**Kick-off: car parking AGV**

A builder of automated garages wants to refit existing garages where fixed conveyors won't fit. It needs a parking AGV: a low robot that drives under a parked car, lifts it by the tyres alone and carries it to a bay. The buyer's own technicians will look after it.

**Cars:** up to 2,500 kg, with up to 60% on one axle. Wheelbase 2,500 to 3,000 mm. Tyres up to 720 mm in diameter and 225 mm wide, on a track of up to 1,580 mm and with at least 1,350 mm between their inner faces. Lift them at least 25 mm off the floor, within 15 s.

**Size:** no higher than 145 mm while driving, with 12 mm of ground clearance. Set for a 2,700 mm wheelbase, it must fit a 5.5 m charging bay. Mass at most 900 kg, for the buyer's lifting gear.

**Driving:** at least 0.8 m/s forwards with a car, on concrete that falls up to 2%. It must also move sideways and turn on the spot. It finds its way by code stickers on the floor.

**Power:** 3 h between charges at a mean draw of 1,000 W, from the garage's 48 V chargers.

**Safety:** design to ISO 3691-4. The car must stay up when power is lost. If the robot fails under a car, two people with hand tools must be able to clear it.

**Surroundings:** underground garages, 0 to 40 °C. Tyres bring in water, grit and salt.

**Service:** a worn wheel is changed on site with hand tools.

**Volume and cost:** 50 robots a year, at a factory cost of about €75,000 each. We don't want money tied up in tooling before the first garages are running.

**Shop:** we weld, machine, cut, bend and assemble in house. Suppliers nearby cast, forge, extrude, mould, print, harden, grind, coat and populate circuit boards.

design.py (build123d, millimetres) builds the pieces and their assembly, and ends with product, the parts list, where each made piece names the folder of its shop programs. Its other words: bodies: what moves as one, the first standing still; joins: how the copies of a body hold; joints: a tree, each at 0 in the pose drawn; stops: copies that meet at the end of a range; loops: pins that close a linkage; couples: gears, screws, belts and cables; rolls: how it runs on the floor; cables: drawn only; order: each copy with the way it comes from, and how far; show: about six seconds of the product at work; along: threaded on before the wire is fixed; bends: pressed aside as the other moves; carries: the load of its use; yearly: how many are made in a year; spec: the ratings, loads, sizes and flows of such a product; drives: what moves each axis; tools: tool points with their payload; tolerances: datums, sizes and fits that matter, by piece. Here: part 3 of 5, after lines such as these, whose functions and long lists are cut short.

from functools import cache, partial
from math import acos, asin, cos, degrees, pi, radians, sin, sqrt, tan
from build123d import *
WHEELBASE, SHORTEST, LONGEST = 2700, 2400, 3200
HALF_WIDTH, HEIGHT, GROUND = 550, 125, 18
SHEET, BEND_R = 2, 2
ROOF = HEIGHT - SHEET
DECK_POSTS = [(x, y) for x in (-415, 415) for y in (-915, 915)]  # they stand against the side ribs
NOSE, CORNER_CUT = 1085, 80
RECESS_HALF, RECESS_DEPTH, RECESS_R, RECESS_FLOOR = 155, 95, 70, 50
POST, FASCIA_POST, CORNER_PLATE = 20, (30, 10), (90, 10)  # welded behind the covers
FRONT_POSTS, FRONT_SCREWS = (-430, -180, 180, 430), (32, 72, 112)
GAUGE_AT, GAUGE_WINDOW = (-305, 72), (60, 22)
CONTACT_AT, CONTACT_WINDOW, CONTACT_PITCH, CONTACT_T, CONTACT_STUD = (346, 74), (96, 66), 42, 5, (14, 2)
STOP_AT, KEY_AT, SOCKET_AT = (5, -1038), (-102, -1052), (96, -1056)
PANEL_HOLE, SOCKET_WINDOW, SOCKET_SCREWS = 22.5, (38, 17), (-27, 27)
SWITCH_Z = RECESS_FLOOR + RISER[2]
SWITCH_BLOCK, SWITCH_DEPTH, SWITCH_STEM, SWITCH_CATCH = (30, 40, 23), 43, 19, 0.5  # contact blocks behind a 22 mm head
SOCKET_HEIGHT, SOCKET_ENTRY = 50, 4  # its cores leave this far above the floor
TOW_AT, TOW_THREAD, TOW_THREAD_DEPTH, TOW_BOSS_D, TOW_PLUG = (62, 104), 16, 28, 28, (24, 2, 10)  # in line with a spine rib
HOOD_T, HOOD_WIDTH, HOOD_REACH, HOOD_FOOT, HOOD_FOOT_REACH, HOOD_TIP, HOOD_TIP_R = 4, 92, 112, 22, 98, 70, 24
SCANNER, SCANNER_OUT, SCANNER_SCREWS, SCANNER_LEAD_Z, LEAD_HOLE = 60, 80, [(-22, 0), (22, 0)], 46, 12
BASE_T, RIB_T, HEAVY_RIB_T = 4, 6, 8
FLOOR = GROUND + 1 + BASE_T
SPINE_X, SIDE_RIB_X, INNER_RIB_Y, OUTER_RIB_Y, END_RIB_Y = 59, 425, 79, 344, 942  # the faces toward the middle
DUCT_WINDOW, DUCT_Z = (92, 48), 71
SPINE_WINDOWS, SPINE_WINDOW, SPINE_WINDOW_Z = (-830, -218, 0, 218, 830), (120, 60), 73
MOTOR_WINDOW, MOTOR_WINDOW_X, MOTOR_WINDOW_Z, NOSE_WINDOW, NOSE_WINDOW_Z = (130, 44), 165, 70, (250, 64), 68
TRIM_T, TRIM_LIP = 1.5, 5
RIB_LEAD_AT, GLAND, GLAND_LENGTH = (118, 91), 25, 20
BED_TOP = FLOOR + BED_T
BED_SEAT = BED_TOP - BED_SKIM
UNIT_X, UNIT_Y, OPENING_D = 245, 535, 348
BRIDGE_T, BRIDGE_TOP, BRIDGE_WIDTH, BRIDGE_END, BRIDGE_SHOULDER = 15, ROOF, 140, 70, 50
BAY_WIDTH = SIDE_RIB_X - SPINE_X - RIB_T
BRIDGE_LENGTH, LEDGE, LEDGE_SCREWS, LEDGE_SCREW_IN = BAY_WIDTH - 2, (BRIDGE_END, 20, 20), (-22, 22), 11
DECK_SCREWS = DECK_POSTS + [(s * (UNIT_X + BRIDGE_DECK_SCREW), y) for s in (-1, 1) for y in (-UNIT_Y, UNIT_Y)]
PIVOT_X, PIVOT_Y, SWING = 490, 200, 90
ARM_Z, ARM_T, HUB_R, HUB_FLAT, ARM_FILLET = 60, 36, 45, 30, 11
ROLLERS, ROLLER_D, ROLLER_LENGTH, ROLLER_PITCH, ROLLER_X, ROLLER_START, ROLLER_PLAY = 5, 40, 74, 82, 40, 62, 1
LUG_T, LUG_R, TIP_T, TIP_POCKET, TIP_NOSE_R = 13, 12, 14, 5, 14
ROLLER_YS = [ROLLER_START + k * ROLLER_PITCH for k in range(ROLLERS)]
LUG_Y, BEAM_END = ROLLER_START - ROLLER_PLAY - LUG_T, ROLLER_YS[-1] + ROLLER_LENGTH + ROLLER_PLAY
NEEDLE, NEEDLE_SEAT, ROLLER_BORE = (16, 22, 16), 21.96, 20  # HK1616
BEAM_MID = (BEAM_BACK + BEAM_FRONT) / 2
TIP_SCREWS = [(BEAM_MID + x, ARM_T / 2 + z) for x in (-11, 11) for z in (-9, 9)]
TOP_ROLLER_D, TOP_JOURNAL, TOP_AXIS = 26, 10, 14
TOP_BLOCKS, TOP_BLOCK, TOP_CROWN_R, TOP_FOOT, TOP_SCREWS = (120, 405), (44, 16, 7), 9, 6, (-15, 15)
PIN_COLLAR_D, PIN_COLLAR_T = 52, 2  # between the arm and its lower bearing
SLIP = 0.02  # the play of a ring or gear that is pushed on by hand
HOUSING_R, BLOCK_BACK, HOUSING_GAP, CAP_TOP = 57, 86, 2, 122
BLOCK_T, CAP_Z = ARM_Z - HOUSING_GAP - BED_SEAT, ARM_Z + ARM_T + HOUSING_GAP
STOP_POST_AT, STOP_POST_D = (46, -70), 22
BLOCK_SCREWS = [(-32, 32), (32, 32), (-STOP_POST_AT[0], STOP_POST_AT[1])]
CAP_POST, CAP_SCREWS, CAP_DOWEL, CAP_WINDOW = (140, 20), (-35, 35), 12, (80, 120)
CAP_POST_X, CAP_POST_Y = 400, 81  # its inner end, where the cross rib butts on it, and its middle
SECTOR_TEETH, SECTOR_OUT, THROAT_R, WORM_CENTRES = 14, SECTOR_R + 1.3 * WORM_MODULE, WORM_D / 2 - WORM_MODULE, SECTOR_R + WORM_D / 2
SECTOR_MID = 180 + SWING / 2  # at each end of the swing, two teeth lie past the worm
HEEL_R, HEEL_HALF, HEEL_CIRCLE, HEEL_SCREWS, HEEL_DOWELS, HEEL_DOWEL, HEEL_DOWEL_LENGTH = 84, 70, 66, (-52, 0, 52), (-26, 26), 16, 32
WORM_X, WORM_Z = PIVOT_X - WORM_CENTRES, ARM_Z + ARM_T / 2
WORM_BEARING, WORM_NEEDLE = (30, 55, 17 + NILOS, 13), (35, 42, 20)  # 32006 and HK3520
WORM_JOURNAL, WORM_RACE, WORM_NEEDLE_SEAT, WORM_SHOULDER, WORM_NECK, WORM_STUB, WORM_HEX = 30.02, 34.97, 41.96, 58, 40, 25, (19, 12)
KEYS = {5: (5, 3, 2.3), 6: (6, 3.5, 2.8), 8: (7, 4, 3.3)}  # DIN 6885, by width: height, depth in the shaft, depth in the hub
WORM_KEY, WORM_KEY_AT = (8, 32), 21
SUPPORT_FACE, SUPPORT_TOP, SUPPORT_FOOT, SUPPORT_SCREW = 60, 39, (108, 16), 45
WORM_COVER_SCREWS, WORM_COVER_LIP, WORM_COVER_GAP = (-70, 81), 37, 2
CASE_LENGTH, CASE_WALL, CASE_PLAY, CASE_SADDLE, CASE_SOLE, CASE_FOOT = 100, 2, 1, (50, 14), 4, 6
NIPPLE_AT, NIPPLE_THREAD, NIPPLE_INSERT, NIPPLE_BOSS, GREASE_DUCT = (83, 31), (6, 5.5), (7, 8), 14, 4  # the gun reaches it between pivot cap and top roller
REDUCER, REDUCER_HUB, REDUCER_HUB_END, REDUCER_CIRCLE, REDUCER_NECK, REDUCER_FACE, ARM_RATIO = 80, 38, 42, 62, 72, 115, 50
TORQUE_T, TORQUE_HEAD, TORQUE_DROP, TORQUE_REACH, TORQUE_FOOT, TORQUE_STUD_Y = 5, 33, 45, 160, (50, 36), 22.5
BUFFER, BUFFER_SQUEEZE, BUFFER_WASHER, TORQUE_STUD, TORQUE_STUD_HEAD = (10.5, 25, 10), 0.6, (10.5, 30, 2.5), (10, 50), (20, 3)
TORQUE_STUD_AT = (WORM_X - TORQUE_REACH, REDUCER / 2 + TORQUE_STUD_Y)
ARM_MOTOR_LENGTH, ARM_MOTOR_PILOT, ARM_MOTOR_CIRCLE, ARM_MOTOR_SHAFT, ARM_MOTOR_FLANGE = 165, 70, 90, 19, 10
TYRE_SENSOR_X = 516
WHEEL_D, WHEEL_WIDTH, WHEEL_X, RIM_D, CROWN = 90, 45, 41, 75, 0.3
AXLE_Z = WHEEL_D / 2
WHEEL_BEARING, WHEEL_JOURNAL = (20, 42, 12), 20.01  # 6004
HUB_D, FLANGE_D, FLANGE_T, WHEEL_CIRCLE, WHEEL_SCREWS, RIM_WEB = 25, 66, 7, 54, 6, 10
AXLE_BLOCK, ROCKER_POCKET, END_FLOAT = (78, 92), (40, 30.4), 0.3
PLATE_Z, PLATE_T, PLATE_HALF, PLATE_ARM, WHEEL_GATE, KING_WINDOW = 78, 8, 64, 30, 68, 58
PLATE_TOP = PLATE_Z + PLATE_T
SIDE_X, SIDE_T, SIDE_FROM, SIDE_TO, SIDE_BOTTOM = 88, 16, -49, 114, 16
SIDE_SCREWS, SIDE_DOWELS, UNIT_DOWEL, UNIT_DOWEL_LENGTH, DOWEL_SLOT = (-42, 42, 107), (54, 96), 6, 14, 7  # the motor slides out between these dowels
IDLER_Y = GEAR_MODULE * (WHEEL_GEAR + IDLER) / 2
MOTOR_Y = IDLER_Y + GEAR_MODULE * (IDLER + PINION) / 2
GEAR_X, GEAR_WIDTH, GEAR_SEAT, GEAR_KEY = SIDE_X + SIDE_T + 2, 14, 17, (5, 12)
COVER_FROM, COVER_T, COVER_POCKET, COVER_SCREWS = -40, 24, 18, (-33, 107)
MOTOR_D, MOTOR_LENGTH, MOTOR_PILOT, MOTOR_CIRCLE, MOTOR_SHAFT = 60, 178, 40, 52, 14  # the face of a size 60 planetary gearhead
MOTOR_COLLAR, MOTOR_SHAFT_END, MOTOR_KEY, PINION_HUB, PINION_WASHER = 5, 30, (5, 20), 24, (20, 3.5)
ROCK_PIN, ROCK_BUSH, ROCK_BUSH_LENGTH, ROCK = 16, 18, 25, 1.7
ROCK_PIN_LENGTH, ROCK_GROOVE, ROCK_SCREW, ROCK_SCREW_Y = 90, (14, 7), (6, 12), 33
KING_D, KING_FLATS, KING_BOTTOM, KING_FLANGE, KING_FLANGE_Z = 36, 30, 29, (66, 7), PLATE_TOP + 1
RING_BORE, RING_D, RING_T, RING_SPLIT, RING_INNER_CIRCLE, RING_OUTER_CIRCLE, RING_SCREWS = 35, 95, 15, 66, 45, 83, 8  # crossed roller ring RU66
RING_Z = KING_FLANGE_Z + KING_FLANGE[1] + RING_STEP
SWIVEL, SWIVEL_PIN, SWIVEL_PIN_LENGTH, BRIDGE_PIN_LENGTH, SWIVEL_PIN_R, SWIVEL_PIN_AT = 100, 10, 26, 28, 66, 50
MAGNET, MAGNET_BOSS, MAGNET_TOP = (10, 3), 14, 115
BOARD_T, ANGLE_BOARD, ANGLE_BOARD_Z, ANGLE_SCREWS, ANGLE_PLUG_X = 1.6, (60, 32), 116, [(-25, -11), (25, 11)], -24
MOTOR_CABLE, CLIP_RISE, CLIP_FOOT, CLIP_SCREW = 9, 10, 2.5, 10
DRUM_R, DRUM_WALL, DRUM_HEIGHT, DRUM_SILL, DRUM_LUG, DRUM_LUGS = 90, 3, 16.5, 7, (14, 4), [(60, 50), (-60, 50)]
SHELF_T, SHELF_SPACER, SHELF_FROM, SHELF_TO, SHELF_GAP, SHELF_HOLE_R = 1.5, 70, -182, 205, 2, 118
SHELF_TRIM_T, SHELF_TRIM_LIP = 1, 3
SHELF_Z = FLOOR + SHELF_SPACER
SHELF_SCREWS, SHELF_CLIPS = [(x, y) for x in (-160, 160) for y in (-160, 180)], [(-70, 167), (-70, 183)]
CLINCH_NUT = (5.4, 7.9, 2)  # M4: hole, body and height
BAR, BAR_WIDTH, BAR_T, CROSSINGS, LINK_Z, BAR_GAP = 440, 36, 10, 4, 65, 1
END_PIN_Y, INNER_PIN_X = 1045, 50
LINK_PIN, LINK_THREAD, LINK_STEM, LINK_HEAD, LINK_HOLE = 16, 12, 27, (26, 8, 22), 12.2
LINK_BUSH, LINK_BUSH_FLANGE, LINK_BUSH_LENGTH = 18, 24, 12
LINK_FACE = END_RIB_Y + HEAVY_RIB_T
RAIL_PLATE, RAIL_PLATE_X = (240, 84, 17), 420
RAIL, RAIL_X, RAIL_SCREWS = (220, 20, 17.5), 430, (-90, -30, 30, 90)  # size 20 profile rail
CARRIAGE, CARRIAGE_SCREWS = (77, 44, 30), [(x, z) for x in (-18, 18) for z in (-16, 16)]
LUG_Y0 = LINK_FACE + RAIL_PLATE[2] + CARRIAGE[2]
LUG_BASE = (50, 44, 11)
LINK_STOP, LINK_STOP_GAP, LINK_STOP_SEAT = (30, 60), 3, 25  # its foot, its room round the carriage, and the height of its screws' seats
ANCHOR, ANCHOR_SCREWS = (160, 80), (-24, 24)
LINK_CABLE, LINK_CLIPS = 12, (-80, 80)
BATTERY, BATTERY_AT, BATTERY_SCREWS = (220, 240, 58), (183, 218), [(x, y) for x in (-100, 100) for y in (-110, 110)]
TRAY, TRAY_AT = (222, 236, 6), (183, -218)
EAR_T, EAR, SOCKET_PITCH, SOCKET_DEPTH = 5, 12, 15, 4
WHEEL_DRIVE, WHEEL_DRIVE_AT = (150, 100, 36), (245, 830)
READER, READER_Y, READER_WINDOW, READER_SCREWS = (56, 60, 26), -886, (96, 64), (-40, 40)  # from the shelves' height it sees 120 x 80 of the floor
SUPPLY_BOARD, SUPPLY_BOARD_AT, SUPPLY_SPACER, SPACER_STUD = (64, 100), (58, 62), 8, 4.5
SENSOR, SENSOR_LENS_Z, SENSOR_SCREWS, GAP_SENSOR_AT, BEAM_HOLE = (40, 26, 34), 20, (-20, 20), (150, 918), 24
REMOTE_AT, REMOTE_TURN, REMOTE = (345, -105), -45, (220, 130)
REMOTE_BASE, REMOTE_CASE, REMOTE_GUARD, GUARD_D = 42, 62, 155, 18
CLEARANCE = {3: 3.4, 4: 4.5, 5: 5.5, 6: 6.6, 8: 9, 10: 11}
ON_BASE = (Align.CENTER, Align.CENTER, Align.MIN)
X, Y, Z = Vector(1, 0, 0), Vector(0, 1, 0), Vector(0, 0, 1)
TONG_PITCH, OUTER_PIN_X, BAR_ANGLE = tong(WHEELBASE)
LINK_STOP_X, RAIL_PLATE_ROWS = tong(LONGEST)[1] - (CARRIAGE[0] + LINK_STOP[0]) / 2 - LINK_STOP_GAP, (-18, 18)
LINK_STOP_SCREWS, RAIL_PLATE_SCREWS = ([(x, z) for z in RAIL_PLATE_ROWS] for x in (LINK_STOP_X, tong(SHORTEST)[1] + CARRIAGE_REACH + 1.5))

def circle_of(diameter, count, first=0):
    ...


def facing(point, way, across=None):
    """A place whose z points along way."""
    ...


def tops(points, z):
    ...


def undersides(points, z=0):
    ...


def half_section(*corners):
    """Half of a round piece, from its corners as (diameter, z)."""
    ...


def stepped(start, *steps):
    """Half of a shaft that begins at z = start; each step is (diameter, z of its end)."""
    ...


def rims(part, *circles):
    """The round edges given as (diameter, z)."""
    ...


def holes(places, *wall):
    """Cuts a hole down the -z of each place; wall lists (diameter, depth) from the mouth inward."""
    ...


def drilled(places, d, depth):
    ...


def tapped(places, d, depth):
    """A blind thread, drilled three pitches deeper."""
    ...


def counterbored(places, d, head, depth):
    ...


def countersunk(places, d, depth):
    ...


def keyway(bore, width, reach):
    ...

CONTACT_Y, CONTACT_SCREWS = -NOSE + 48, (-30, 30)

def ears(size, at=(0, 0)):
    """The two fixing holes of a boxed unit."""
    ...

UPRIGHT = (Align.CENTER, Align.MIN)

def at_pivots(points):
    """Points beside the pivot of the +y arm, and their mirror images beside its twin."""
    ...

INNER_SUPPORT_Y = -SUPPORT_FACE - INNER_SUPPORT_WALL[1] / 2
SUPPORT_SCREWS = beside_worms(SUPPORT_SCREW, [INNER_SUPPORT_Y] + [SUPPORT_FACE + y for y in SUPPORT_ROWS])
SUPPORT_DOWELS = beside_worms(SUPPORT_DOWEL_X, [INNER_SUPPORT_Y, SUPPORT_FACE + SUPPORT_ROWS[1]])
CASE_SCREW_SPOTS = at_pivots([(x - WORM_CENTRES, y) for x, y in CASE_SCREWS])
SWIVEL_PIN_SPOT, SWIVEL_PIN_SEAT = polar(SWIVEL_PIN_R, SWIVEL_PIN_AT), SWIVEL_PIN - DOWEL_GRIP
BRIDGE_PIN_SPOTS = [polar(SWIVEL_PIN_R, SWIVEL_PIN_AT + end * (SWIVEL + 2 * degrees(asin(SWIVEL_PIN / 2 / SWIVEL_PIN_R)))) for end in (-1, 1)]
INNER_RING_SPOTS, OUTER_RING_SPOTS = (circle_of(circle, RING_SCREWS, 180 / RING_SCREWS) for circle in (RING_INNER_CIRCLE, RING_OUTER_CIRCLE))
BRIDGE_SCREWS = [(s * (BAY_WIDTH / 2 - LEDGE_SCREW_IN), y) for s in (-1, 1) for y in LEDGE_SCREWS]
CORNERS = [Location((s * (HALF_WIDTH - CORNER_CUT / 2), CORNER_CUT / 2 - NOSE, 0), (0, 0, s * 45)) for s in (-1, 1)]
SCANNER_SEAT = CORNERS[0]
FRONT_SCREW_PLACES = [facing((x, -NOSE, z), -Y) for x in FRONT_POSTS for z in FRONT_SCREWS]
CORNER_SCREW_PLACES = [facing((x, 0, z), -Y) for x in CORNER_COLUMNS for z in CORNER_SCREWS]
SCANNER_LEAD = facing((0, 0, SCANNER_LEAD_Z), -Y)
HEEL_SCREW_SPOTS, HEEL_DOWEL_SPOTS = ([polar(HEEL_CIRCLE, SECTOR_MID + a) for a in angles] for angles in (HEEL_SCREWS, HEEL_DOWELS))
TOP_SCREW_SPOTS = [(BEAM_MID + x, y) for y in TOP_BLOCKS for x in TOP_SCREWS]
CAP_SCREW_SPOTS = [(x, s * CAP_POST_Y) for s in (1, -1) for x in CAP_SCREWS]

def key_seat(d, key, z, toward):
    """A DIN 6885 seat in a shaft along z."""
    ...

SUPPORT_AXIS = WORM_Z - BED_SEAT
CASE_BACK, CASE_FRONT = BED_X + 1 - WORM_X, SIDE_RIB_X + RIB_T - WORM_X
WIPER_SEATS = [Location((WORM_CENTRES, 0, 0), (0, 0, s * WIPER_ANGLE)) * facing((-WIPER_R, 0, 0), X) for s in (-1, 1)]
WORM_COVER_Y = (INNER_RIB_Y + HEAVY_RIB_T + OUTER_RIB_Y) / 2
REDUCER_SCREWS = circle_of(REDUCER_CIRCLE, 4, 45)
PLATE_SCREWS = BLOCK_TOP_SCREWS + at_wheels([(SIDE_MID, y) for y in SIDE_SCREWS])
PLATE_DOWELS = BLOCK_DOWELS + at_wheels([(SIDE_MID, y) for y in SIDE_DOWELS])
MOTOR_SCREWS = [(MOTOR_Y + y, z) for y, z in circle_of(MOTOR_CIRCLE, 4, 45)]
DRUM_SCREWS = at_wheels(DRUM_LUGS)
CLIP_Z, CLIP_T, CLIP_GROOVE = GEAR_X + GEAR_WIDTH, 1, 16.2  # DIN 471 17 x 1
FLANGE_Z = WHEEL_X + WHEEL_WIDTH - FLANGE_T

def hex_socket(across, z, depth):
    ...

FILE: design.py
@cache
def make_circlip():
    with BuildPart() as clip:
        with BuildSketch():
            Circle(CLIP_GROOVE / 2 + 2.5)
            Circle(CLIP_GROOVE / 2, mode=Mode.SUBTRACT)
            Rectangle(CLIP_GROOVE, 2, align=(Align.MAX, Align.CENTER), mode=Mode.SUBTRACT)
        extrude(amount=CLIP_T)
    return clip.part


@cache
def make_link_bush():
    with BuildPart() as bush:
        revolve(half_section((LINK_PIN, 0), (LINK_BUSH_FLANGE, 0), (LINK_BUSH_FLANGE, BAR_GAP), (LINK_BUSH, BAR_GAP), (LINK_BUSH, LINK_BUSH_LENGTH), (LINK_PIN, LINK_BUSH_LENGTH)))
    return bush.part


@cache
def make_slewing_ring(outer):
    race = [(RING_SPLIT, 0), (RING_SPLIT, RING_T / 2 - 3), (RING_SPLIT + 6, RING_T / 2), (RING_SPLIT, RING_T / 2 + 3), (RING_SPLIT, RING_T)]
    with BuildPart() as ring:
        if outer:
            revolve(half_section(*[(d + 0.04, z) for d, z in race], (RING_D - 1.2, RING_T), (RING_D, RING_T - 0.6), (RING_D, 0)))
        else:
            revolve(half_section(*race, (RING_BORE, RING_T), (RING_BORE, 0.6), (RING_BORE + 1.2, 0)))
        drilled(tops(OUTER_RING_SPOTS if outer else INNER_RING_SPOTS, RING_T), 4, RING_T)
    return ring.part


MOTOR_PLUG = (0, MOTOR_D / 2 + 5, 26 - MOTOR_LENGTH)  # where its cable leaves, toward +z


@cache
def make_travel_motor():
    """Its flange face is z = 0: planetary head, motor, then brake and encoder."""
    with BuildPart() as motor:
        revolve(stepped(-MOTOR_LENGTH, (MOTOR_D - 4, 42 - MOTOR_LENGTH), (MOTOR_D, -58), (MOTOR_D - 3, -54), (MOTOR_D, 0), (MOTOR_PILOT - 0.04, 3)))
        with Locations((0, MOTOR_D / 2 - 6, MOTOR_PLUG[2])):
            Box(18, 17, 20, align=(Align.CENTER, Align.MIN, Align.MAX))
        drilled([Pos(0, 0, 3)], 17.04, 33)
        drilled(tops(circle_of(MOTOR_CIRCLE, 4, 45), 0), 5, 11)
    return motor.part


@cache
def make_travel_motor_shaft():
    with BuildPart() as shaft:
        revolve(stepped(-29.9, (17, MOTOR_COLLAR), (MOTOR_SHAFT - SLIP, MOTOR_SHAFT_END)))
        tapped([Pos(0, 0, MOTOR_SHAFT_END)], 5, 12.5)  # DIN 332 DR M5
        extrude(key_seat(MOTOR_SHAFT, MOTOR_KEY, (MOTOR_COLLAR + MOTOR_SHAFT_END) / 2, X), amount=MOTOR_KEY[0])
    return shaft.part


@cache
def make_pinion_washer():
    with BuildPart() as washer:
        Cylinder(PINION_WASHER[0] / 2, PINION_WASHER[1], align=ON_BASE)
        countersunk([Pos(0, 0, PINION_WASHER[1])], 5, PINION_WASHER[1])
    return washer.part


ARM_MOTOR_SCREWS = circle_of(ARM_MOTOR_CIRCLE, 4, 45)
MOTOR_THREADS = [facing((-REDUCER_FACE, y, z), -X) for y, z in ARM_MOTOR_SCREWS]
TORQUE_THREADS = [facing((x, REDUCER / 2, z), Y) for x, z in REDUCER_SCREWS]


@cache
def make_arm_reducer():
    """Its origin is on the worm axis, which runs along y; the motor lies toward -x."""
    half = REDUCER / 2
    with BuildPart() as reducer:
        Box(REDUCER, REDUCER, REDUCER)
        with BuildSketch(Plane.YZ.offset(-half)):
            Circle(REDUCER_NECK / 2)
        extrude(amount=half - REDUCER_FACE)
        with BuildSketch(Plane.YZ.offset(-REDUCER_FACE)):
            RectangleRounded(REDUCER, REDUCER, 5)
        extrude(amount=16)
        holes([facing((0, half, 0), Y)], (REDUCER_HUB + 0.04, 0), (REDUCER_HUB + 0.04, 20), (REDUCER_HUB + 8.1, 20), (REDUCER_HUB + 8.1, 30), (REDUCER_HUB + 0.04, 30), (REDUCER_HUB + 0.04, REDUCER))
        holes([facing((-REDUCER_FACE, 0, 0), -X)], (ARM_MOTOR_PILOT, 0), (ARM_MOTOR_PILOT, 5), (32.04, 5), (32.04, 20), (40.1, 20), (40.1, 30), (32.04, 30), (32.04, 50),
              (16.04, 50), (16.04, REDUCER_FACE))
        drilled(MOTOR_THREADS, 6, 16)
        drilled(TORQUE_THREADS, 8, 16)
    return reducer.part


@cache
def make_reducer_output():
    with BuildPart() as shaft:
        revolve(stepped(-REDUCER_HUB_END, (REDUCER_HUB, 10.05), (REDUCER_HUB + 8, 19.95), (REDUCER_HUB, REDUCER_HUB_END)))
        extrude(Rot(0, 0, -90) * keyway(WORM_STUB, WORM_KEY[0] + 0.02, KEYS[WORM_KEY[0]][2]), amount=REDUCER, both=True, mode=Mode.SUBTRACT)
    return shaft.part


@cache
def make_reducer_input():
    with BuildPart() as shaft:
        revolve(stepped(6, (32, 20.05), (40, 29.95), (32, 49.9), (16, REDUCER_FACE - REDUCER_HUB / 2 - 0.1)))
        extrude(keyway(ARM_MOTOR_SHAFT + 0.02, 6.02, 2.8), amount=38, mode=Mode.SUBTRACT)
    return shaft.part


ARM_MOTOR_PLUG = (REDUCER / 2 + 20, 0, 50 - ARM_MOTOR_LENGTH)


@cache
def make_arm_motor():
    with BuildPart() as motor:
        with BuildSketch():
            RectangleRounded(REDUCER, REDUCER, 5)
        extrude(amount=-ARM_MOTOR_FLANGE)
        with BuildSketch() as body:
            Rectangle(REDUCER, REDUCER)
            chamfer(body.vertices(), 25)
        extrude(amount=-ARM_MOTOR_LENGTH)
        Cylinder((ARM_MOTOR_PILOT - 0.04) / 2, 3, align=ON_BASE)
        with Locations(ARM_MOTOR_PLUG):
            Box(20, 22, 36, align=(Align.MAX, Align.CENTER, Align.CENTER))
        drilled([Pos(0, 0, 3)], ARM_MOTOR_SHAFT + 0.04, 133)
        drilled(tops(ARM_MOTOR_SCREWS, 0), CLEARANCE[6], ARM_MOTOR_FLANGE)
    return motor.part


@cache
def make_arm_motor_shaft():
    with BuildPart() as shaft:
        revolve(stepped(-129.9, (ARM_MOTOR_SHAFT, 35)))
        extrude(key_seat(ARM_MOTOR_SHAFT, (6, 25), 21, X), amount=6)
    return shaft.part


def rail_section(more):
    with BuildSketch(Plane.YZ) as section:
        Rectangle(RAIL[1] + 2 * more, RAIL[2] + more, align=UPRIGHT)
        with Locations((-RAIL[1] / 2, 10), (RAIL[1] / 2, 10)):
            Circle(3 - more, mode=Mode.SUBTRACT)
    return section.sketch


@cache
def make_rail():
    with BuildPart() as rail:
        extrude(rail_section(0), amount=RAIL[0] / 2, both=True)
        counterbored(tops([(x, 0) for x in RAIL_SCREWS], RAIL[2]), 5, 8.5, RAIL[2])
    return rail.part


@cache
def make_carriage():
    with BuildPart() as carriage:
        with Locations((0, 0, 4.6)):
            Box(*CARRIAGE[:2], CARRIAGE[2] - 4.6, align=ON_BASE)
        extrude(rail_section(0.03), amount=CARRIAGE[0], both=True, mode=Mode.SUBTRACT)
        drilled(tops(CARRIAGE_SCREWS, CARRIAGE[2]), 5, 6)
    return carriage.part


def sockets(size):
    """The floors of the keyed sockets along the top of a boxed unit."""
    count = int(size[0] // SOCKET_PITCH)
    return [((k - (count - 1) / 2) * SOCKET_PITCH, 0, size[2] - SOCKET_DEPTH) for k in range(count)]


@cache
def make_boxed_unit(size):
    length, width, height = size
    with BuildPart() as unit:
        with BuildSketch():
            RectangleRounded(length, width, 3)
        extrude(amount=height)
        Box(length + 2 * EAR, min(width - 6, 40), EAR_T, align=ON_BASE)
        with BuildSketch(Plane.XY.offset(height)):
            with Locations(*[point[:2] for point in sockets(size)]):
                Polygon((-6.5, -8), (6.5, -8), (6.5, 8), (-3, 8), (-6.5, 4.5), align=None)
        extrude(amount=-SOCKET_DEPTH, mode=Mode.SUBTRACT)
        drilled(tops(ears(size), EAR_T), CLEARANCE[5], EAR_T)
    return unit.part


BATTERY_PLUG = (12 - BATTERY[0] / 2, 0, BATTERY[2] + 7)


@cache
def make_battery():
    with BuildPart() as pack:
        Box(*BATTERY, align=ON_BASE)
        with Locations(*[(x, y, EAR_T) for x, y in BATTERY_SCREWS]):
            Box(20, 20, BATTERY[2], align=ON_BASE, mode=Mode.SUBTRACT)
        with Locations(BATTERY_PLUG):
            Box(36, 38, 16, align=(Align.MIN, Align.CENTER, Align.CENTER))
        drilled(tops(BATTERY_SCREWS, EAR_T), CLEARANCE[5], EAR_T)
    return pack.part

@cache
def make_cable_clip(cable, rise):
    """A screw-on foot with a tie round the cable, which runs along x."""
    with BuildPart() as clip:
        with Locations((CLIP_SCREW / 2, 0)):
            Box(2 * CLIP_SCREW, cable + 5, CLIP_FOOT, align=ON_BASE)
        drilled([Pos(CLIP_SCREW, 0, CLIP_FOOT)], CLEARANCE[4], CLIP_FOOT)
        with BuildSketch(Plane.YZ):
            Rectangle(cable, rise, align=UPRIGHT)
            with Locations((0, rise)):
                Circle(cable / 2 + 2)
                Circle(cable / 2 + 0.5, mode=Mode.SUBTRACT)
        extrude(amount=2.5, both=True)
    return clip.part


@cache
def make_spacer(d, across, length):
    with BuildPart() as spacer:
        extrude(hex_socket(across, 0, 0), amount=length)
        Cylinder(d / 2, SPACER_STUD, align=(Align.CENTER, Align.CENTER, Align.MAX))
        drilled([Pos(0, 0, length)], d, 2 * d)
    return spacer.part


@cache
def make_clinch_nut():
    hole, body, height = CLINCH_NUT
    with BuildPart() as nut:
        revolve(stepped(-0.9, (hole, 0), (body, height)))
        Hole(2)
    return nut.part


@cache
def make_weld_stud():
    """Its head is welded under the base plate."""
    with BuildPart() as stud:
        revolve(stepped(-TORQUE_STUD_HEAD[1], (TORQUE_STUD_HEAD[0], 0), TORQUE_STUD))
        chamfer(rims(stud, TORQUE_STUD), 1)
    return stud.part


READER_PLUG = (-18, READER[1] / 2, 12)


@cache
def make_floor_camera():
    """It looks down from z = 0, through a lens in a ring of lights."""
    with BuildPart() as camera:
        with BuildSketch():
            RectangleRounded(*READER[:2], 4)
        extrude(amount=READER[2])
        Box(EAR, READER_SCREWS[1] - READER_SCREWS[0] + EAR, EAR_T, align=ON_BASE)
        holes(undersides([(0, 0)]), (46, 0), (46, 1), (16, 1), (12, 4))
        drilled([facing(READER_PLUG, Y)], 9, SOCKET_DEPTH)
        drilled(tops([(0, y) for y in READER_SCREWS], EAR_T), CLEARANCE[5], EAR_T)
    return camera.part


@cache
def make_gland():
    """It opens in two halves, so that a cable goes in with its plug on."""
    with BuildPart() as gland:
        revolve(stepped(-HEAVY_RIB_T, (GLAND, 0), (GLAND + 2, GLAND_LENGTH)))
        extrude(hex_socket(30, 0, 0), amount=6)
        Hole(LINK_CABLE / 2 + 0.2)
    return gland.part


@cache
def make_edge_trim(window, thick):
    """A rubber channel round a window in a rib, whose middle is z = 0."""
    grown = lambda more: (window[0] + 2 * more, window[1] + 2 * more, min(window) / 4 + more)
    with BuildPart() as trim:
        with BuildSketch():
            RectangleRounded(*grown(TRIM_LIP))
            RectangleRounded(*grown(-TRIM_T), mode=Mode.SUBTRACT)
        extrude(amount=thick / 2 + TRIM_T, both=True)
        with BuildSketch():
            RectangleRounded(*grown(2 * TRIM_LIP))
            RectangleRounded(*grown(0.1), mode=Mode.SUBTRACT)
        extrude(amount=thick / 2, both=True, mode=Mode.SUBTRACT)
    return trim.part


@cache
def make_shelf_trim():
    """A slippery channel round the hole in the shelf, whose underside is z = 0."""
    with BuildPart() as trim:
        with BuildSketch(Plane.XZ):
            with Locations((SHELF_HOLE_R - SHELF_TRIM_T, -SHELF_TRIM_T)):
                Rectangle(SHELF_TRIM_T + SHELF_TRIM_LIP, SHELF_T + 2 * SHELF_TRIM_T, align=Align.MIN)
            with Locations((SHELF_HOLE_R - 0.1, 0)):
                Rectangle(2 * SHELF_TRIM_LIP, SHELF_T, align=Align.MIN, mode=Mode.SUBTRACT)
        revolve()
    return trim.part


@cache
def make_tow_plug():
    head, high, length = TOW_PLUG
    with BuildPart() as cap:
        revolve(stepped(-length, (TOW_THREAD, 0), (head, high)))
        extrude(hex_socket(8, high, 6), amount=6, mode=Mode.SUBTRACT)
    return cap.part


@cache
def make_distance_sensor():
    with BuildPart() as sensor:
        Box(*SENSOR, align=ON_BASE)
        Box(20, 52, EAR_T, align=ON_BASE)
        drilled([facing((SENSOR[0] / 2, 0, SENSOR_LENS_Z), X)], 16, 1)
        drilled(tops([(0, y) for y in SENSOR_SCREWS], EAR_T), CLEARANCE[5], EAR_T)
    return sensor.part


@cache
def make_scanner():
    with BuildPart() as scanner:
        with BuildSketch():
            RectangleRounded(SCANNER, SCANNER, 6)
        extrude(amount=46)
        revolve(half_section((0, 46), (56, 46), (56, 52), (50, 54), (47, 80), (50, 82), (49, 90), (0, 90)))
        drilled(undersides(SCANNER_SCREWS), 4, 8)
        with Locations((SCANNER / 2, 0, 36), (-SCANNER / 2, 0, 36)):  # the status windows
            Box(2, 30, 10, mode=Mode.SUBTRACT)
    return scanner.part


@cache
def make_grommet():
    with BuildPart() as grommet:
        revolve(stepped(-HOOD_T - SHEET - CORNER_PLATE[1] - 1, (LEAD_HOLE + 0.2, 0), (LEAD_HOLE + 4, 2)))
        Hole(3.5)
    return grommet.part


# Behind the panel, whose face is z = 0: the stem with the groove that the contact blocks clip into, and the thread for the nut
SWITCH_NECK = (-18, (SWITCH_STEM, -12), (SWITCH_STEM - 2 * SWITCH_CATCH, -9), (22, 0))
SWITCH_THREAD = -SWITCH_NECK[2][1]


@cache
def make_stop_button():
    with BuildPart() as button:
        revolve(stepped(*SWITCH_NECK, (44, 2), (30, 6)))
    return button.part


@cache
def make_stop_mushroom():
    with BuildPart() as mushroom:
        revolve(stepped(6, (46, 9), (76, 32)))
        fillet(rims(mushroom, (76, 32)), 9)
        fillet(rims(mushroom, (76, 9)), 3)
    return mushroom.part


@cache
def make_key_switch():
    with BuildPart() as switch:
        revolve(stepped(*SWITCH_NECK, (30, 3), (22, 6)))
        Box(8, 2, 10, align=ON_BASE)
        with BuildSketch(Plane.XZ):
            with Locations((0, 20)):
                Circle(13)
            with Locations((0, 26)):
                Circle(3, mode=Mode.SUBTRACT)
        extrude(amount=1.25, both=True)
        with Locations(Location((0, 0, 24), (0, 60, -20))):  # the spare key hangs on its ring
            with Locations((0, 0, -10)):
                Torus(10, 1.1, rotation=(0, 90, 0))
        with BuildSketch(Plane.XZ):
            with Locations(Location((-24, 12), -135)):
                Circle(11)
                Rectangle(30, 7, align=(Align.MIN, Align.CENTER))
        extrude(amount=1.25, both=True)
    return switch.part


@cache
def make_switch_block():
    """Two contact blocks with side terminals, on a carrier whose two claws clip onto the stem of a switch."""
    top, catch, bore = SWITCH_BLOCK[2] - SWITCH_DEPTH, SWITCH_NECK[1][1], SWITCH_STEM + 0.1
    with BuildPart() as block:
        revolve(half_section((bore, top), (bore + 3, top), (bore + 3, catch + 2.5), (bore, catch + 2.5), (bore - 2 * SWITCH_CATCH, catch), (bore, catch)))
        Box(8, SWITCH_BLOCK[1], 2 * SWITCH_DEPTH, mode=Mode.INTERSECT)
        with Locations((0, 0, -SWITCH_DEPTH)):
            Box(*SWITCH_BLOCK, align=ON_BASE)
            Cylinder(SWITCH_STEM / 2 - 2, SWITCH_DEPTH + SWITCH_NECK[0], align=ON_BASE)
    return block.part


SOCKET_POLES = (-9, 9)


@cache
def make_charging_socket():
    with BuildPart() as socket:
        with Locations((0, 0, -SHEET)):
            Box(SOCKET_WINDOW[0] - 1, SOCKET_WINDOW[1] - 1, SHEET + SOCKET_HEIGHT, align=ON_BASE)
        Box(64, 22, 3, align=ON_BASE)
        with Locations(*[(x, 0, SOCKET_HEIGHT) for x in SOCKET_POLES]):
            Box(14, 11, 40, mode=Mode.SUBTRACT)
        with Locations(*[(x, 0, -SHEET) for x in SOCKET_POLES]):
            Box(14, 11, SHEET + SOCKET_ENTRY, align=ON_BASE, mode=Mode.SUBTRACT)
        drilled(tops([(x, 0) for x in SOCKET_SCREWS], 3), CLEARANCE[3], 3)
    return socket.part


@cache
def make_gauge():
    """It snaps into its window; the panel's face is z = 0."""
    width, height = GAUGE_WINDOW
    with BuildPart() as gauge:
        with BuildSketch():
            RectangleRounded(width + 6, height + 5, 3)
        extrude(amount=2.5)
        Box(width - 0.4, height - 0.4, 22, align=(Align.CENTER, Align.CENTER, Align.MAX))
        with Locations((-14, 0, 2), (14, 0, 2)):
            Box(22, 13, 1, align=ON_BASE, mode=Mode.SUBTRACT)
        with BuildSketch(Plane.XZ):
            Polygon((width / 2 + 0.6, -SHEET - 0.1), (-width / 2 - 0.6, -SHEET - 0.1), (0.2 - width / 2, -9), (width / 2 - 0.2, -9), align=None)
        extrude(amount=5, both=True)
    return gauge.part


CONTACT_FACE = -NOSE + SHEET + 4 - CONTACT_Y
CONTACT_SEATS = [facing((0, CONTACT_FACE, CONTACT_AT[1] - FLOOR + s * CONTACT_PITCH / 2), -Y) for s in (1, -1)]
CONTACT_THREADS = [seat * Pos(x, 0) for seat in CONTACT_SEATS for x in CONTACT_SCREWS]


@cache
def make_contact_block():
    with BuildPart() as block:
        with Locations((0, CONTACT_FACE, 0)):
            Box(CONTACT_WINDOW[0] + 6, 30, CONTACT_AT[1] + CONTACT_WINDOW[1] / 2 + 3 - FLOOR, align=(Align.CENTER, Align.MIN, Align.MIN))
            Box(80, 8 - CONTACT_FACE, EAR_T, align=(Align.CENTER, Align.MIN, Align.MIN))
        drilled(tops([(x, 0) for x in CONTACT_SCREWS], EAR_T), CLEARANCE[5], EAR_T)
        drilled(CONTACT_THREADS, 4, 10)
    return block.part


@cache
def make_contact():
    with BuildPart() as contact:
        Box(CONTACT_WINDOW[0] - 8, 19, CONTACT_T, align=ON_BASE)
        Cylinder(CONTACT_STUD[0] / 2, CONTACT_T + CONTACT_STUD[1], align=ON_BASE)
        fillet(contact.edges().group_by(Axis.Z)[-1], 1.5)
        countersunk(tops([(x, 0) for x in CONTACT_SCREWS], CONTACT_T), 4, CONTACT_T)
    return contact.part


@cache
def make_remote_base():
    with BuildPart() as base:
        with BuildSketch():
            RectangleRounded(*REMOTE, 35)
        extrude(amount=REMOTE_BASE)
        fillet(base.edges().group_by(Axis.Z)[0], 8)
    return base.part


@cache
def make_remote_case():
    with BuildPart() as case:
        with BuildSketch():
            RectangleRounded(*REMOTE, 35)
        extrude(amount=REMOTE_CASE)
        fillet(case.edges().group_by(Axis.Z)[-1], 8)
    return case.part


@cache
def make_remote_panel():
    with BuildPart() as panel:
        with BuildSketch():
            RectangleRounded(REMOTE[0] - 50, REMOTE[1] - 40, 15)
        extrude(amount=3)
        with Locations((-50, 5), (50, 5)):
            Cone(20, 7, 20, align=ON_BASE)
            Cylinder(7, 42, align=ON_BASE)
        with Locations((-18, -25), (18, -25), (0, 20)):
            Cylinder(8, 16, align=ON_BASE)
    return panel.part


@cache
def make_remote_stop():
    with BuildPart() as button:
        revolve(stepped(0, (22, 8), (34, 20)))
        fillet(rims(button, (34, 20)), 5)
    return button.part


@cache
def make_remote_guard():
    """A rail that rises at each end of the case and runs round over the panel."""
    x, y, front = (REMOTE[0] + GUARD_D) / 2, REMOTE[1] / 2 - 25, -REMOTE[1] / 2 - 15
    side = [(x, y, 15), (x, y, REMOTE_GUARD), (x, front, REMOTE_GUARD)]
    with BuildPart() as guard:
        with BuildLine() as rail:
            FilletPolyline(*side, *[(-a, b, c) for a, b, c in side[::-1]], radius=40)
        with BuildSketch(Plane(side[0])):
            Circle(GUARD_D / 2)
        sweep(path=rail.wire())
        with Locations((0, y - 12, REMOTE_GUARD - 12)):
            Box(2 * x, 10, 10)
        with Locations((x - 3, y / 2, 12), (3 - x, y / 2, 12)):
            Box(GUARD_D - 6, y + GUARD_D, 22, align=ON_BASE)
    return guard.part


# Where everything stands

def nest(outer, inner):
    return [a * b for a in outer for b in inner]


HALF_TURNS = [Location(), Rot(0, 0, 180)]
MODULES = nest(HALF_TURNS, [Pos(0, -WHEELBASE / 2)])
SIDES = nest(MODULES, HALF_TURNS)
UNITS = nest(SIDES, [Pos(UNIT_X, UNIT_Y), Pos(UNIT_X, -UNIT_Y)])
WHEELS = nest(nest(UNITS, HALF_TURNS), [facing((0, 0, AXLE_Z), X)])
HANDS = (1, -1)
ARMS = nest(SIDES, [Pos(PIVOT_X, hand * PIVOT_Y, ARM_Z) for hand in HANDS])
WORMS = nest(SIDES, [facing((WORM_X, hand * PIVOT_Y, WORM_Z), Y) for hand in HANDS])
WORM_COVERS = nest(SIDES, tops([(WORM_X, hand * WORM_COVER_Y) for hand in HANDS], WORM_Z))
REMOTE_PLACE = MODULES[1] * Location((*REMOTE_AT, HEIGHT), (0, 0, REMOTE_TURN))
TRAYS = nest(SIDES, [Pos(*TRAY_AT, FLOOR)])
POWER_TRAYS, CONTROL_TRAYS = TRAYS[0::2], TRAYS[1::2]
HOODS = nest(MODULES, [SCANNER_SEAT])
CONTACT_BLOCKS = nest(MODULES, [Pos(CONTACT_AT[0], CONTACT_Y, FLOOR)])
FASCIA_PARTS = {"fascia": 0, "fascia top": ROOF, "recess wall": RECESS_FLOOR, "recess floor": RECESS_FLOOR - SHEET}
ENDS = ("Front", "Rear")


def along_arms(*points):
    """On every arm, pointing toward its tip."""
    return [arm * facing((x, hand * y, z), hand * Y) for arm, hand in zip(ARMS, HANDS * len(SIDES)) for x, y, z in points]


def on_arms(points, z):
    return [arm * Pos(x, hand * y, z) for arm, hand in zip(ARMS, HANDS * len(SIDES)) for x, y in points]


def on_link_rib(points, y):
    return nest(MODULES, [facing((s * x, y, LINK_Z + z), Y, s * X) for s in (1, -1) for x, z in points])


def on_trays(trays, unit):
    return nest(trays, [Location((*unit[1], TRAY[2]), (0, 0, 90))])


def node(outer, k):
    return OUTER_PIN_X if outer else INNER_PIN_X, (k - CROSSINGS / 2) * TONG_PITCH


def crossing(k):
    return (INNER_PIN_X + OUTER_PIN_X) / 2, node(0, k + 0.5)[1]


MODULE_NAMES = ("front module", "rear module")


def bar(t, level, k):
    return f"tong {t + 1} {level} bar {k + 1}"


def slider(module, level):
    return f"{MODULE_NAMES[module]} {level} slider"


def pivots_of(t):
    """Each pin of a tong: its place, the body that carries it, and the bushed body that turns on it."""
    lower, upper = ([bar(t, level, k) for k in range(CROSSINGS)] for level in ("lower", "upper"))
    inner = zip([MODULE_NAMES[t]] + lower, upper + [MODULE_NAMES[1 - t]])
    outer = zip(lower + [slider(1 - t, "lower")], [slider(t, "upper")] + upper)
    spots = [(node(0, k), pair) for k, pair in enumerate(inner)] + [(node(1, k), pair) for k, pair in enumerate(outer)] + [(crossing(k), pair) for k, pair in enumerate(zip(lower, upper))]
    return [(HALF_TURNS[t] * Pos(*spot, LINK_Z - BAR_GAP / 2), *pair) for spot, pair in spots]


LINK_PIVOTS = pivots_of(0) + pivots_of(1)
TIE_PIVOTS = [pivots[CROSSINGS // 2] for pivots in (LINK_PIVOTS[:len(LINK_PIVOTS) // 2], LINK_PIVOTS[len(LINK_PIVOTS) // 2:])]
PLAIN_PIVOTS = [pivot for pivot in LINK_PIVOTS if pivot not in TIE_PIVOTS]
UPPER_BARS = nest(HALF_TURNS, [Location((*crossing(k), LINK_Z + BAR_GAP / 2), (0, 0, BAR_ANGLE)) for k in range(CROSSINGS)])
TIE_Z = LINK_Z - BAR_GAP / 2 + LINK_BUSH_LENGTH + 0.1
AXIS_Z, MOTOR_FACE, RAIL_FACE = ARM_T / 2, WORM_X - REDUCER_FACE, LINK_FACE + RAIL_PLATE[2]
WHEEL_BEARINGS = nest(WHEELS, [Pos(0, 0, AXLE_BLOCK[0] / 2 - WHEEL_BEARING[2]), Pos(0, 0, SIDE_X)])
PIVOT_BEARINGS = nest(ARMS, [facing((0, 0, -PIN_COLLAR_T), -Z), Pos(0, 0, ARM_T)])
WORM_BEARINGS = nest(SIDES, [facing((WORM_X, hand * (PIVOT_Y + WORM_SHOULDER), WORM_Z), hand * Y) for hand in HANDS])
INNER_SUPPORTS = nest(SIDES, [Pos(WORM_X, hand * (PIVOT_Y + INNER_SUPPORT_Y), BED_SEAT) * turn for hand, turn in zip(HANDS, HALF_TURNS)])
REDUCERS, WORM_CASES = nest(SIDES, [Pos(WORM_X, 0, WORM_Z)]), nest(SIDES, tops(at_pivots([(-WORM_CENTRES, 0)]), WORM_Z))
TORQUE_STUDS = nest(SIDES, [Pos(*TORQUE_STUD_AT, FLOOR)])
NIPPLES = nest(SIDES, [facing((WORM_X + CASE_FRONT, hand * (PIVOT_Y + NIPPLE_AT[0]), WORM_Z + NIPPLE_AT[1]), X) for hand in HANDS])
BUFFER_STACK = 2 * BUFFER[2] + TORQUE_T
CABLE_FRAMES = [unit * HALF_TURNS[u % 2] for u, unit in enumerate(UNITS)]  # +y points from the unit toward its wheel drive
SHELVES = nest(CABLE_FRAMES, [Pos(0, 0, SHELF_Z)])
UNIT_CLIPS = nest(SHELVES, tops(SHELF_CLIPS, SHELF_T))
# Tong, bar and place of each clip on the link; the first bar lacks its near one, which leaves the cable slack for the longest wheelbase.
CLIPPED_BARS = [(t, k, x) for t in range(2) for k in range(0, CROSSINGS, 2) for x in LINK_CLIPS[k == 0:]]
BAR_CLIPS = [UPPER_BARS[t * CROSSINGS + k] * Pos(x, 0, BAR_T) for t, k, x in CLIPPED_BARS]
SOCKET_SPOTS = [(SOCKET_AT[0] + x, SOCKET_AT[1]) for x in SOCKET_SCREWS]
ARM_MOTORS = nest(SIDES, [facing((MOTOR_FACE, 0, WORM_Z), X, -Y)])

PLACES = {
    "Base plate": nest(MODULES, [Pos(0, 0, FLOOR - BASE_T)]),
    "Spine rib": nest(SIDES, [facing((SPINE_X, 0, FLOOR), X)]),
    "Inner cross rib": nest(SIDES, [facing((0, -INNER_RIB_Y, FLOOR), -Y)]),
    "Outer cross rib": nest(SIDES, [facing((0, -OUTER_RIB_Y, FLOOR), -Y)]),
    "Side rib": nest(SIDES, [facing((SIDE_RIB_X, s * (OUTER_RIB_Y + RIB_T + END_RIB_Y) / 2, FLOOR), X) for s in (1, -1)]),
    "Nose rib": nest(MODULES, [facing((0, -END_RIB_Y, FLOOR), -Y)]),
    "Link rib": nest(MODULES, [facing((0, LINK_FACE, FLOOR), -Y)]),
    "Gear bed": nest(SIDES, [Pos(0, 0, FLOOR)]),
    "Cap post": nest(SIDES, [facing((CAP_POST_X, s * CAP_POST_Y + CAP_POST[1] / 2, BED_TOP), -Y) for s in HANDS]),
    "Tow boss": nest(MODULES, [facing((TOW_AT[0], -END_RIB_Y - RIB_T, TOW_AT[1]), -Y)]),
    "Tow plug": nest(MODULES, [facing((TOW_AT[0], RECESS_DEPTH - NOSE, TOW_AT[1]), -Y)]),
    "Swivel bridge": nest(UNITS, [Pos(0, 0, BRIDGE_TOP - BRIDGE_T)]),
    "Bridge ledge": nest(nest(UNITS, HALF_TURNS), [Location(((BAY_WIDTH - LEDGE[1]) / 2, 0, BRIDGE_TOP - BRIDGE_T - LEDGE[2]), (0, 0, 90))]),
    "Bridge screw": nest(UNITS, tops(BRIDGE_SCREWS, BRIDGE_TOP - 8)),
    "Fascia post": nest(MODULES, [Pos(x, SHEET - NOSE, FLOOR) for x in FRONT_POSTS]),
    "Corner plate": nest(nest(MODULES, CORNERS), [Pos(0, SHEET, FLOOR)]),
    "Deck post": nest(MODULES, tops(DECK_POSTS, FLOOR)),
    "Spine window trim": nest(SIDES, [facing((SPINE_X + RIB_T / 2, y, SPINE_WINDOW_Z), X) for y in SPINE_WINDOWS if y]),
    "Duct trim": nest(MODULES, [facing((0, y, DUCT_Z), Y) for y in (OUTER_RIB_Y + RIB_T / 2, -OUTER_RIB_Y - RIB_T / 2, -END_RIB_Y - RIB_T / 2)]),
    "Inner duct trim": nest(SIDES, [facing((0, -INNER_RIB_Y - HEAVY_RIB_T / 2, DUCT_Z), Y)]),
    "Motor window trim": nest(SIDES, [facing((MOTOR_WINDOW_X, -INNER_RIB_Y - HEAVY_RIB_T / 2, MOTOR_WINDOW_Z), Y)]),
    "Nose window trim": nest(MODULES, [facing((WHEEL_DRIVE_AT[0], -END_RIB_Y - RIB_T / 2, NOSE_WINDOW_Z), Y)]),
    "Deck": nest(MODULES, [Pos(0, 0, HEIGHT)]),
    "Deck screw, thread lock": nest(MODULES, tops(DECK_SCREWS, HEIGHT)),
    **{f"{end} {part}": [module * Pos(0, 0, z)] for end, module in zip(ENDS, MODULES) for part, z in FASCIA_PARTS.items()},
    "Fascia screw, thread lock": nest(MODULES, FRONT_SCREW_PLACES + nest(CORNERS[1:], CORNER_SCREW_PLACES)),
    "Scanner hood": HOODS,
    "Hood screw": nest(HOODS, nest([Pos(0, -HOOD_T)], CORNER_SCREW_PLACES)),
    "Grommet": nest(HOODS, [Pos(0, -HOOD_T) * SCANNER_LEAD]),
    "Laser scanner": nest(HOODS, [Pos(0, -SCANNER_OUT, HOOD_FOOT + HOOD_T)]),
    "Scanner screw": nest(HOODS, undersides([(x, y - SCANNER_OUT) for x, y in SCANNER_SCREWS], HOOD_FOOT)),
    **{f"{end} switch riser": nest([module], tops([STOP_AT, KEY_AT], RECESS_FLOOR)) for end, module in zip(ENDS, MODULES)},
    "Emergency stop button": nest(MODULES, [Pos(*STOP_AT, SWITCH_Z)]),
    "Emergency stop mushroom": nest(MODULES, [Pos(*STOP_AT, SWITCH_Z)]),
    "Stop contacts": nest(MODULES, [Pos(*STOP_AT, SWITCH_Z)]),
    "Key switch": nest(MODULES, [Location((*KEY_AT, SWITCH_Z), (0, 0, 30))]),
    "Key contacts": nest(MODULES, [Pos(*KEY_AT, SWITCH_Z)]),
    "Panel nut": nest(MODULES, undersides([STOP_AT, KEY_AT], SWITCH_Z - SHEET)),
    "Charging socket": nest(MODULES, [Pos(*SOCKET_AT, RECESS_FLOOR)]),
    "Socket screw": nest(MODULES, tops(SOCKET_SPOTS, RECESS_FLOOR + 3)),
    "Socket nut": nest(MODULES, undersides(SOCKET_SPOTS, RECESS_FLOOR - SHEET)),
    "Battery gauge": nest(MODULES, [facing((GAUGE_AT[0], -NOSE, GAUGE_AT[1]), -Y)]),
    "Contact block": CONTACT_BLOCKS,
    "Charging contact": nest(CONTACT_BLOCKS, CONTACT_SEATS),
    "Contact screw": nest(nest(CONTACT_BLOCKS, CONTACT_THREADS), [Pos(0, 0, CONTACT_T)]),

    "Right arm": ARMS[0::2], "Left arm": ARMS[1::2],
    "Right sector": nest(ARMS[0::2], [Rot(0, 0, SECTOR_MID)]), "Left sector": nest(ARMS[1::2], [Rot(0, 0, -SECTOR_MID)]),
    "Sector screw": on_arms(HEEL_SCREW_SPOTS, ARM_T),
    "Sector dowel": on_arms(HEEL_DOWEL_SPOTS, ARM_T - HEEL_DOWEL_LENGTH),
    "Pivot pin": ARMS, "Pivot bearing inner": PIVOT_BEARINGS, "Pivot bearing outer": PIVOT_BEARINGS,
    "Roller": along_arms(*[(ROLLER_X, y, AXIS_Z) for y in ROLLER_YS]),
    "Needle bearing": along_arms(*[(ROLLER_X, y + end, AXIS_Z) for y in ROLLER_YS for end in (1, ROLLER_LENGTH - NEEDLE[2] - 1)]),
    "Roller shaft": along_arms((ROLLER_X, LUG_Y, AXIS_Z)),
    "Tip plate": along_arms((0, BEAM_END, AXIS_Z)),
    "Tip screw": along_arms(*[(x, BEAM_END + TIP_T, z) for x, z in TIP_SCREWS]),
    "Roller shaft screw": along_arms((ROLLER_X, BEAM_END + TIP_T, AXIS_Z)),
    "Top roller": along_arms((BEAM_MID, TOP_BLOCKS[0] + TOP_BLOCK[1] / 2 + ROLLER_PLAY, ARM_T + TOP_AXIS)),
    "Top roller block": on_arms([(BEAM_MID, y) for y in TOP_BLOCKS], ARM_T),
    "Top roller bush": along_arms(*[(BEAM_MID, y - 7.5, ARM_T + TOP_AXIS) for y in TOP_BLOCKS]),
    "Top block screw": on_arms(TOP_SCREW_SPOTS, ARM_T + TOP_FOOT),
    "Pivot block": nest(SIDES, [Pos(PIVOT_X, hand * PIVOT_Y, BED_SEAT) * turn for hand, turn in zip(HANDS, HALF_TURNS)]),
    "Pivot block screw": nest(SIDES, tops(at_pivots(BLOCK_SCREWS), BED_SEAT + BLOCK_T - 9)),
    "Stop post": nest(SIDES, tops(at_pivots([STOP_POST_AT]), BED_SEAT + BLOCK_T)),
    "Stop post screw": nest(SIDES, tops(at_pivots([STOP_POST_AT]), CAP_TOP - 9)),
    "Pivot cap": nest(SIDES, [Pos(PIVOT_X, 0, CAP_Z)]),
    "Cap dowel": nest(SIDES, tops([(PIVOT_X, s * CAP_POST_Y) for s in HANDS], CAP_Z - 16)),
    "Cap screw": nest(SIDES, tops([(PIVOT_X + x, y) for x, y in CAP_SCREW_SPOTS], CAP_TOP - 11)),
    "Right worm": WORMS[0::2], "Left worm": WORMS[1::2], "Worm bearing cone": WORM_BEARINGS, "Worm bearing cup": WORM_BEARINGS,
    "Worm shim": nest(WORM_BEARINGS, [Pos(0, 0, WORM_BEARING[2])]),
    "Worm key": nest(SIDES, [facing((WORM_X, hand * WORM_KEY_AT, WORM_Z + WORM_STUB / 2 - KEYS[WORM_KEY[0]][1]), Z, Y) for hand in HANDS]),
    "Worm support": nest(SIDES, [Pos(WORM_X, hand * (PIVOT_Y + SUPPORT_FACE), BED_SEAT) * turn for hand, turn in zip(HANDS, HALF_TURNS)]),
    "Inner worm support": INNER_SUPPORTS,
    "Worm needle bearing": nest(INNER_SUPPORTS, [facing((0, -WORM_NEEDLE[2] / 2, SUPPORT_AXIS), Y)]),
    "Support screw": nest(SIDES, tops(SUPPORT_SCREWS, BED_SEAT + SUPPORT_FOOT[1])),
    "Support dowel": nest(SIDES, tops(SUPPORT_DOWELS, FLOOR)),
    "Right worm case": WORM_CASES[0::2], "Left worm case": WORM_CASES[1::2], "Worm case back": WORM_CASES,
    "Worm case screw": nest(SIDES, tops(CASE_SCREW_SPOTS, BED_SEAT + CASE_SOLE + CASE_FOOT)),
    "Nipple insert": NIPPLES, "Grease nipple": NIPPLES,
    "Tooth wiper": nest(WORM_CASES, WIPER_SEATS),
    "Worm cover": WORM_COVERS,
    "Worm cover screw, thread lock": nest(SIDES, tops(at_pivots([(-WORM_CENTRES, y) for y in WORM_COVER_SCREWS]), WORM_Z + SUPPORT_TOP + SHEET)),
    "Arm reducer": REDUCERS,
    "Arm reducer output": nest(SIDES, [facing((WORM_X, 0, WORM_Z), Y)]),
    "Arm reducer input": ARM_MOTORS, "Arm motor": ARM_MOTORS, "Arm motor shaft": ARM_MOTORS,
    "Arm motor screw": nest(ARM_MOTORS, undersides(ARM_MOTOR_SCREWS, -ARM_MOTOR_FLANGE)),
    "Torque arm": nest(REDUCERS, [Pos(0, REDUCER / 2)]),
    "Reducer screw": nest(nest(REDUCERS, TORQUE_THREADS), [Pos(0, 0, TORQUE_T)]),
    "Torque stud": nest(TORQUE_STUDS, [Pos(0, 0, -BASE_T)]),
    "Torque buffer": nest(TORQUE_STUDS, [Pos(0, 0, z - BUFFER_SQUEEZE / 2) for z in (0, BUFFER[2] + TORQUE_T)]),
    "Torque washer": nest(TORQUE_STUDS, [Pos(0, 0, BUFFER_STACK)]),
    "Torque nut": nest(TORQUE_STUDS, [Pos(0, 0, BUFFER_STACK + BUFFER_WASHER[2])]),
    "Tyre sensor": nest(SIDES, [Pos(TYRE_SENSOR_X, 0, BED_TOP)]),
    "Tyre sensor screw": nest(SIDES, tops([(TYRE_SENSOR_X, y) for y in SENSOR_SCREWS], BED_TOP + EAR_T)),

    "Axle block": UNITS, "King post": UNITS,
    "Top plate": nest(UNITS, [Pos(0, 0, PLATE_Z)]),
    "Top plate screw": nest(UNITS, tops(PLATE_SCREWS, PLATE_TOP)),
    "Top plate dowel": nest(UNITS, tops(PLATE_DOWELS, PLATE_TOP - UNIT_DOWEL_LENGTH)),
    "Rock pin": nest(UNITS, [facing((0, 0, AXLE_Z), Y)]),
    "Rock pin screw": nest(UNITS, [facing((ROCK_GROOVE[0] / 2 + ROCK_SCREW[1], ROCK_SCREW_Y, AXLE_Z), X)]),
    "Rock bush": nest(UNITS, [facing((0, -ROCK_BUSH_LENGTH / 2, AXLE_Z), Y)]),
    "Slewing ring inner": nest(UNITS, [Pos(0, 0, RING_Z)]), "Slewing ring outer": nest(UNITS, [Pos(0, 0, RING_Z)]),
    "King post screw": nest(UNITS, undersides(INNER_RING_SPOTS, KING_FLANGE_Z)),
    "Slewing ring screw": nest(UNITS, tops(OUTER_RING_SPOTS, BRIDGE_TOP - 6)),
    "Swivel stop pin": nest(UNITS, [Pos(*SWIVEL_PIN_SPOT, PLATE_Z)]),

    "Bridge stop pin": nest(UNITS, tops(BRIDGE_PIN_SPOTS, BRIDGE_TOP - BRIDGE_PIN_LENGTH)),
    "Swivel magnet": nest(UNITS, [Pos(0, 0, MAGNET_TOP - MAGNET[1])]),
    "Angle encoder board": nest(UNITS, [Pos(0, 0, ANGLE_BOARD_Z)]),
    "Angle board screw": nest(UNITS, tops(ANGLE_SCREWS, ANGLE_BOARD_Z + BOARD_T)),
    "Motor cable clip": UNIT_CLIPS,
    "Motor clip screw": nest(UNIT_CLIPS, [Pos(CLIP_SCREW, 0, CLIP_FOOT)]),
    "Motor clip nut": nest(UNIT_CLIPS, undersides([(CLIP_SCREW, 0)], -SHELF_T)),
    "Cable drum": nest(UNITS, [Pos(0, 0, PLATE_TOP)]),
    "Cable drum screw": nest(UNITS, tops(DRUM_SCREWS, PLATE_TOP + DRUM_LUG[1])),
    "Cable shelf": SHELVES, "Shelf trim": SHELVES,
    "Shelf spacer": nest(SHELVES, tops(SHELF_SCREWS, -SHELF_SPACER)),
    "Shelf screw": nest(SHELVES, tops(SHELF_SCREWS, SHELF_T)),
    "Wheel shaft": WHEELS,
    "Wheel rim": nest(WHEELS, [Pos(0, 0, WHEEL_X + WHEEL_WIDTH / 2)]), "Wheel tread": nest(WHEELS, [Pos(0, 0, WHEEL_X + WHEEL_WIDTH / 2)]),
    "Wheel screw": nest(WHEELS, undersides(circle_of(WHEEL_CIRCLE, WHEEL_SCREWS), FLANGE_Z - RIM_WEB)),
    "Wheel bearing inner": WHEEL_BEARINGS, "Wheel bearing outer": WHEEL_BEARINGS,
    "Wheel gear": nest(WHEELS, [Pos(0, 0, GEAR_X)]),
    "Wheel key": nest(WHEELS, [facing((GEAR_SEAT / 2 - 0.6 * GEAR_KEY[0], 0, GEAR_X + GEAR_WIDTH / 2), X, Z)]),
    "Wheel circlip": nest(WHEELS, [Pos(0, 0, CLIP_Z + 0.05)]),
    "Side plate": nest(WHEELS, [Pos(0, 0, SIDE_X)]),
    "Idler pin": nest(WHEELS, [Pos(IDLER_Y, 0, SIDE_X + 1)]),
    "Idler bush": nest(WHEELS, [Pos(IDLER_Y, 0, GEAR_X - 1)]),
    "Idler gear": nest(WHEELS, [Pos(IDLER_Y, 0, GEAR_X)]),
    "Pinion": nest(WHEELS, [Pos(MOTOR_Y, 0, GEAR_X)]),
    "Pinion washer": nest(WHEELS, [Pos(MOTOR_Y, 0, GEAR_X + GEAR_WIDTH)]),
    "Pinion screw, thread lock": nest(WHEELS, [Pos(MOTOR_Y, 0, GEAR_X + GEAR_WIDTH + PINION_WASHER[1])]),
    "Travel motor": nest(WHEELS, [Pos(MOTOR_Y, 0, SIDE_X)]), "Travel motor shaft": nest(WHEELS, [Pos(MOTOR_Y, 0, SIDE_X)]),
    "Travel motor screw": nest(WHEELS, tops(MOTOR_SCREWS, SIDE_X + SIDE_T)),
    "Gear cover": nest(WHEELS, [Pos(0, 0, SIDE_X + SIDE_T)]),
    "Gear cover screw": nest(WHEELS, tops([(x, 0) for x in COVER_SCREWS], SIDE_X + SIDE_T + COVER_T - 7)),

    "Rail plate": on_link_rib([(RAIL_PLATE_X, 0)], LINK_FACE),
    "Rail plate screw": on_link_rib(RAIL_PLATE_SCREWS, RAIL_FACE),
    "Link stop block": on_link_rib([(LINK_STOP_X, 0)], RAIL_FACE),
    "Stop block screw": on_link_rib(LINK_STOP_SCREWS, RAIL_FACE + LINK_STOP_SEAT),
    "Rail": on_link_rib([(RAIL_X, 0)], RAIL_FACE),
    "Rail screw": on_link_rib([(RAIL_X + x, 0) for x in RAIL_SCREWS], RAIL_FACE + RAIL[2] - 8.5),
    "Carriage": on_link_rib([(OUTER_PIN_X, 0)], RAIL_FACE),
    "Carriage screw": on_link_rib([(OUTER_PIN_X + x, z) for x, z in CARRIAGE_SCREWS], LUG_Y0 + LUG_BASE[2]),
    "Anchor block": nest(MODULES, [facing((0, LINK_FACE, LINK_Z), Y)]),
    "Anchor block screw": nest(MODULES, [facing((0, RAIL_FACE, LINK_Z + z), Y) for z in ANCHOR_SCREWS]),
    "Anchor lug screw": on_link_rib([(INNER_PIN_X + x, z) for x, z in CARRIAGE_SCREWS], LUG_Y0 + LUG_BASE[2]),
    "Upper lug": nest(MODULES, [Pos(x, LUG_Y0, LINK_Z) for x in (OUTER_PIN_X, -INNER_PIN_X)]),
    "Lower lug": nest(MODULES, [Pos(x, LUG_Y0, LINK_Z) for x in (-OUTER_PIN_X, INNER_PIN_X)]),
    "Upper bar": UPPER_BARS,
    "Lower bar": nest(HALF_TURNS, [Location((*crossing(k), LINK_Z - BAR_GAP / 2 - BAR_T), (0, 0, -BAR_ANGLE)) for k in range(CROSSINGS)]),
    "Link bush": [pivot[0] for pivot in LINK_PIVOTS],
    "Link pin": [pivot[0] for pivot in PLAIN_PIVOTS],
    "Tie pin": [pivot[0] for pivot in TIE_PIVOTS],
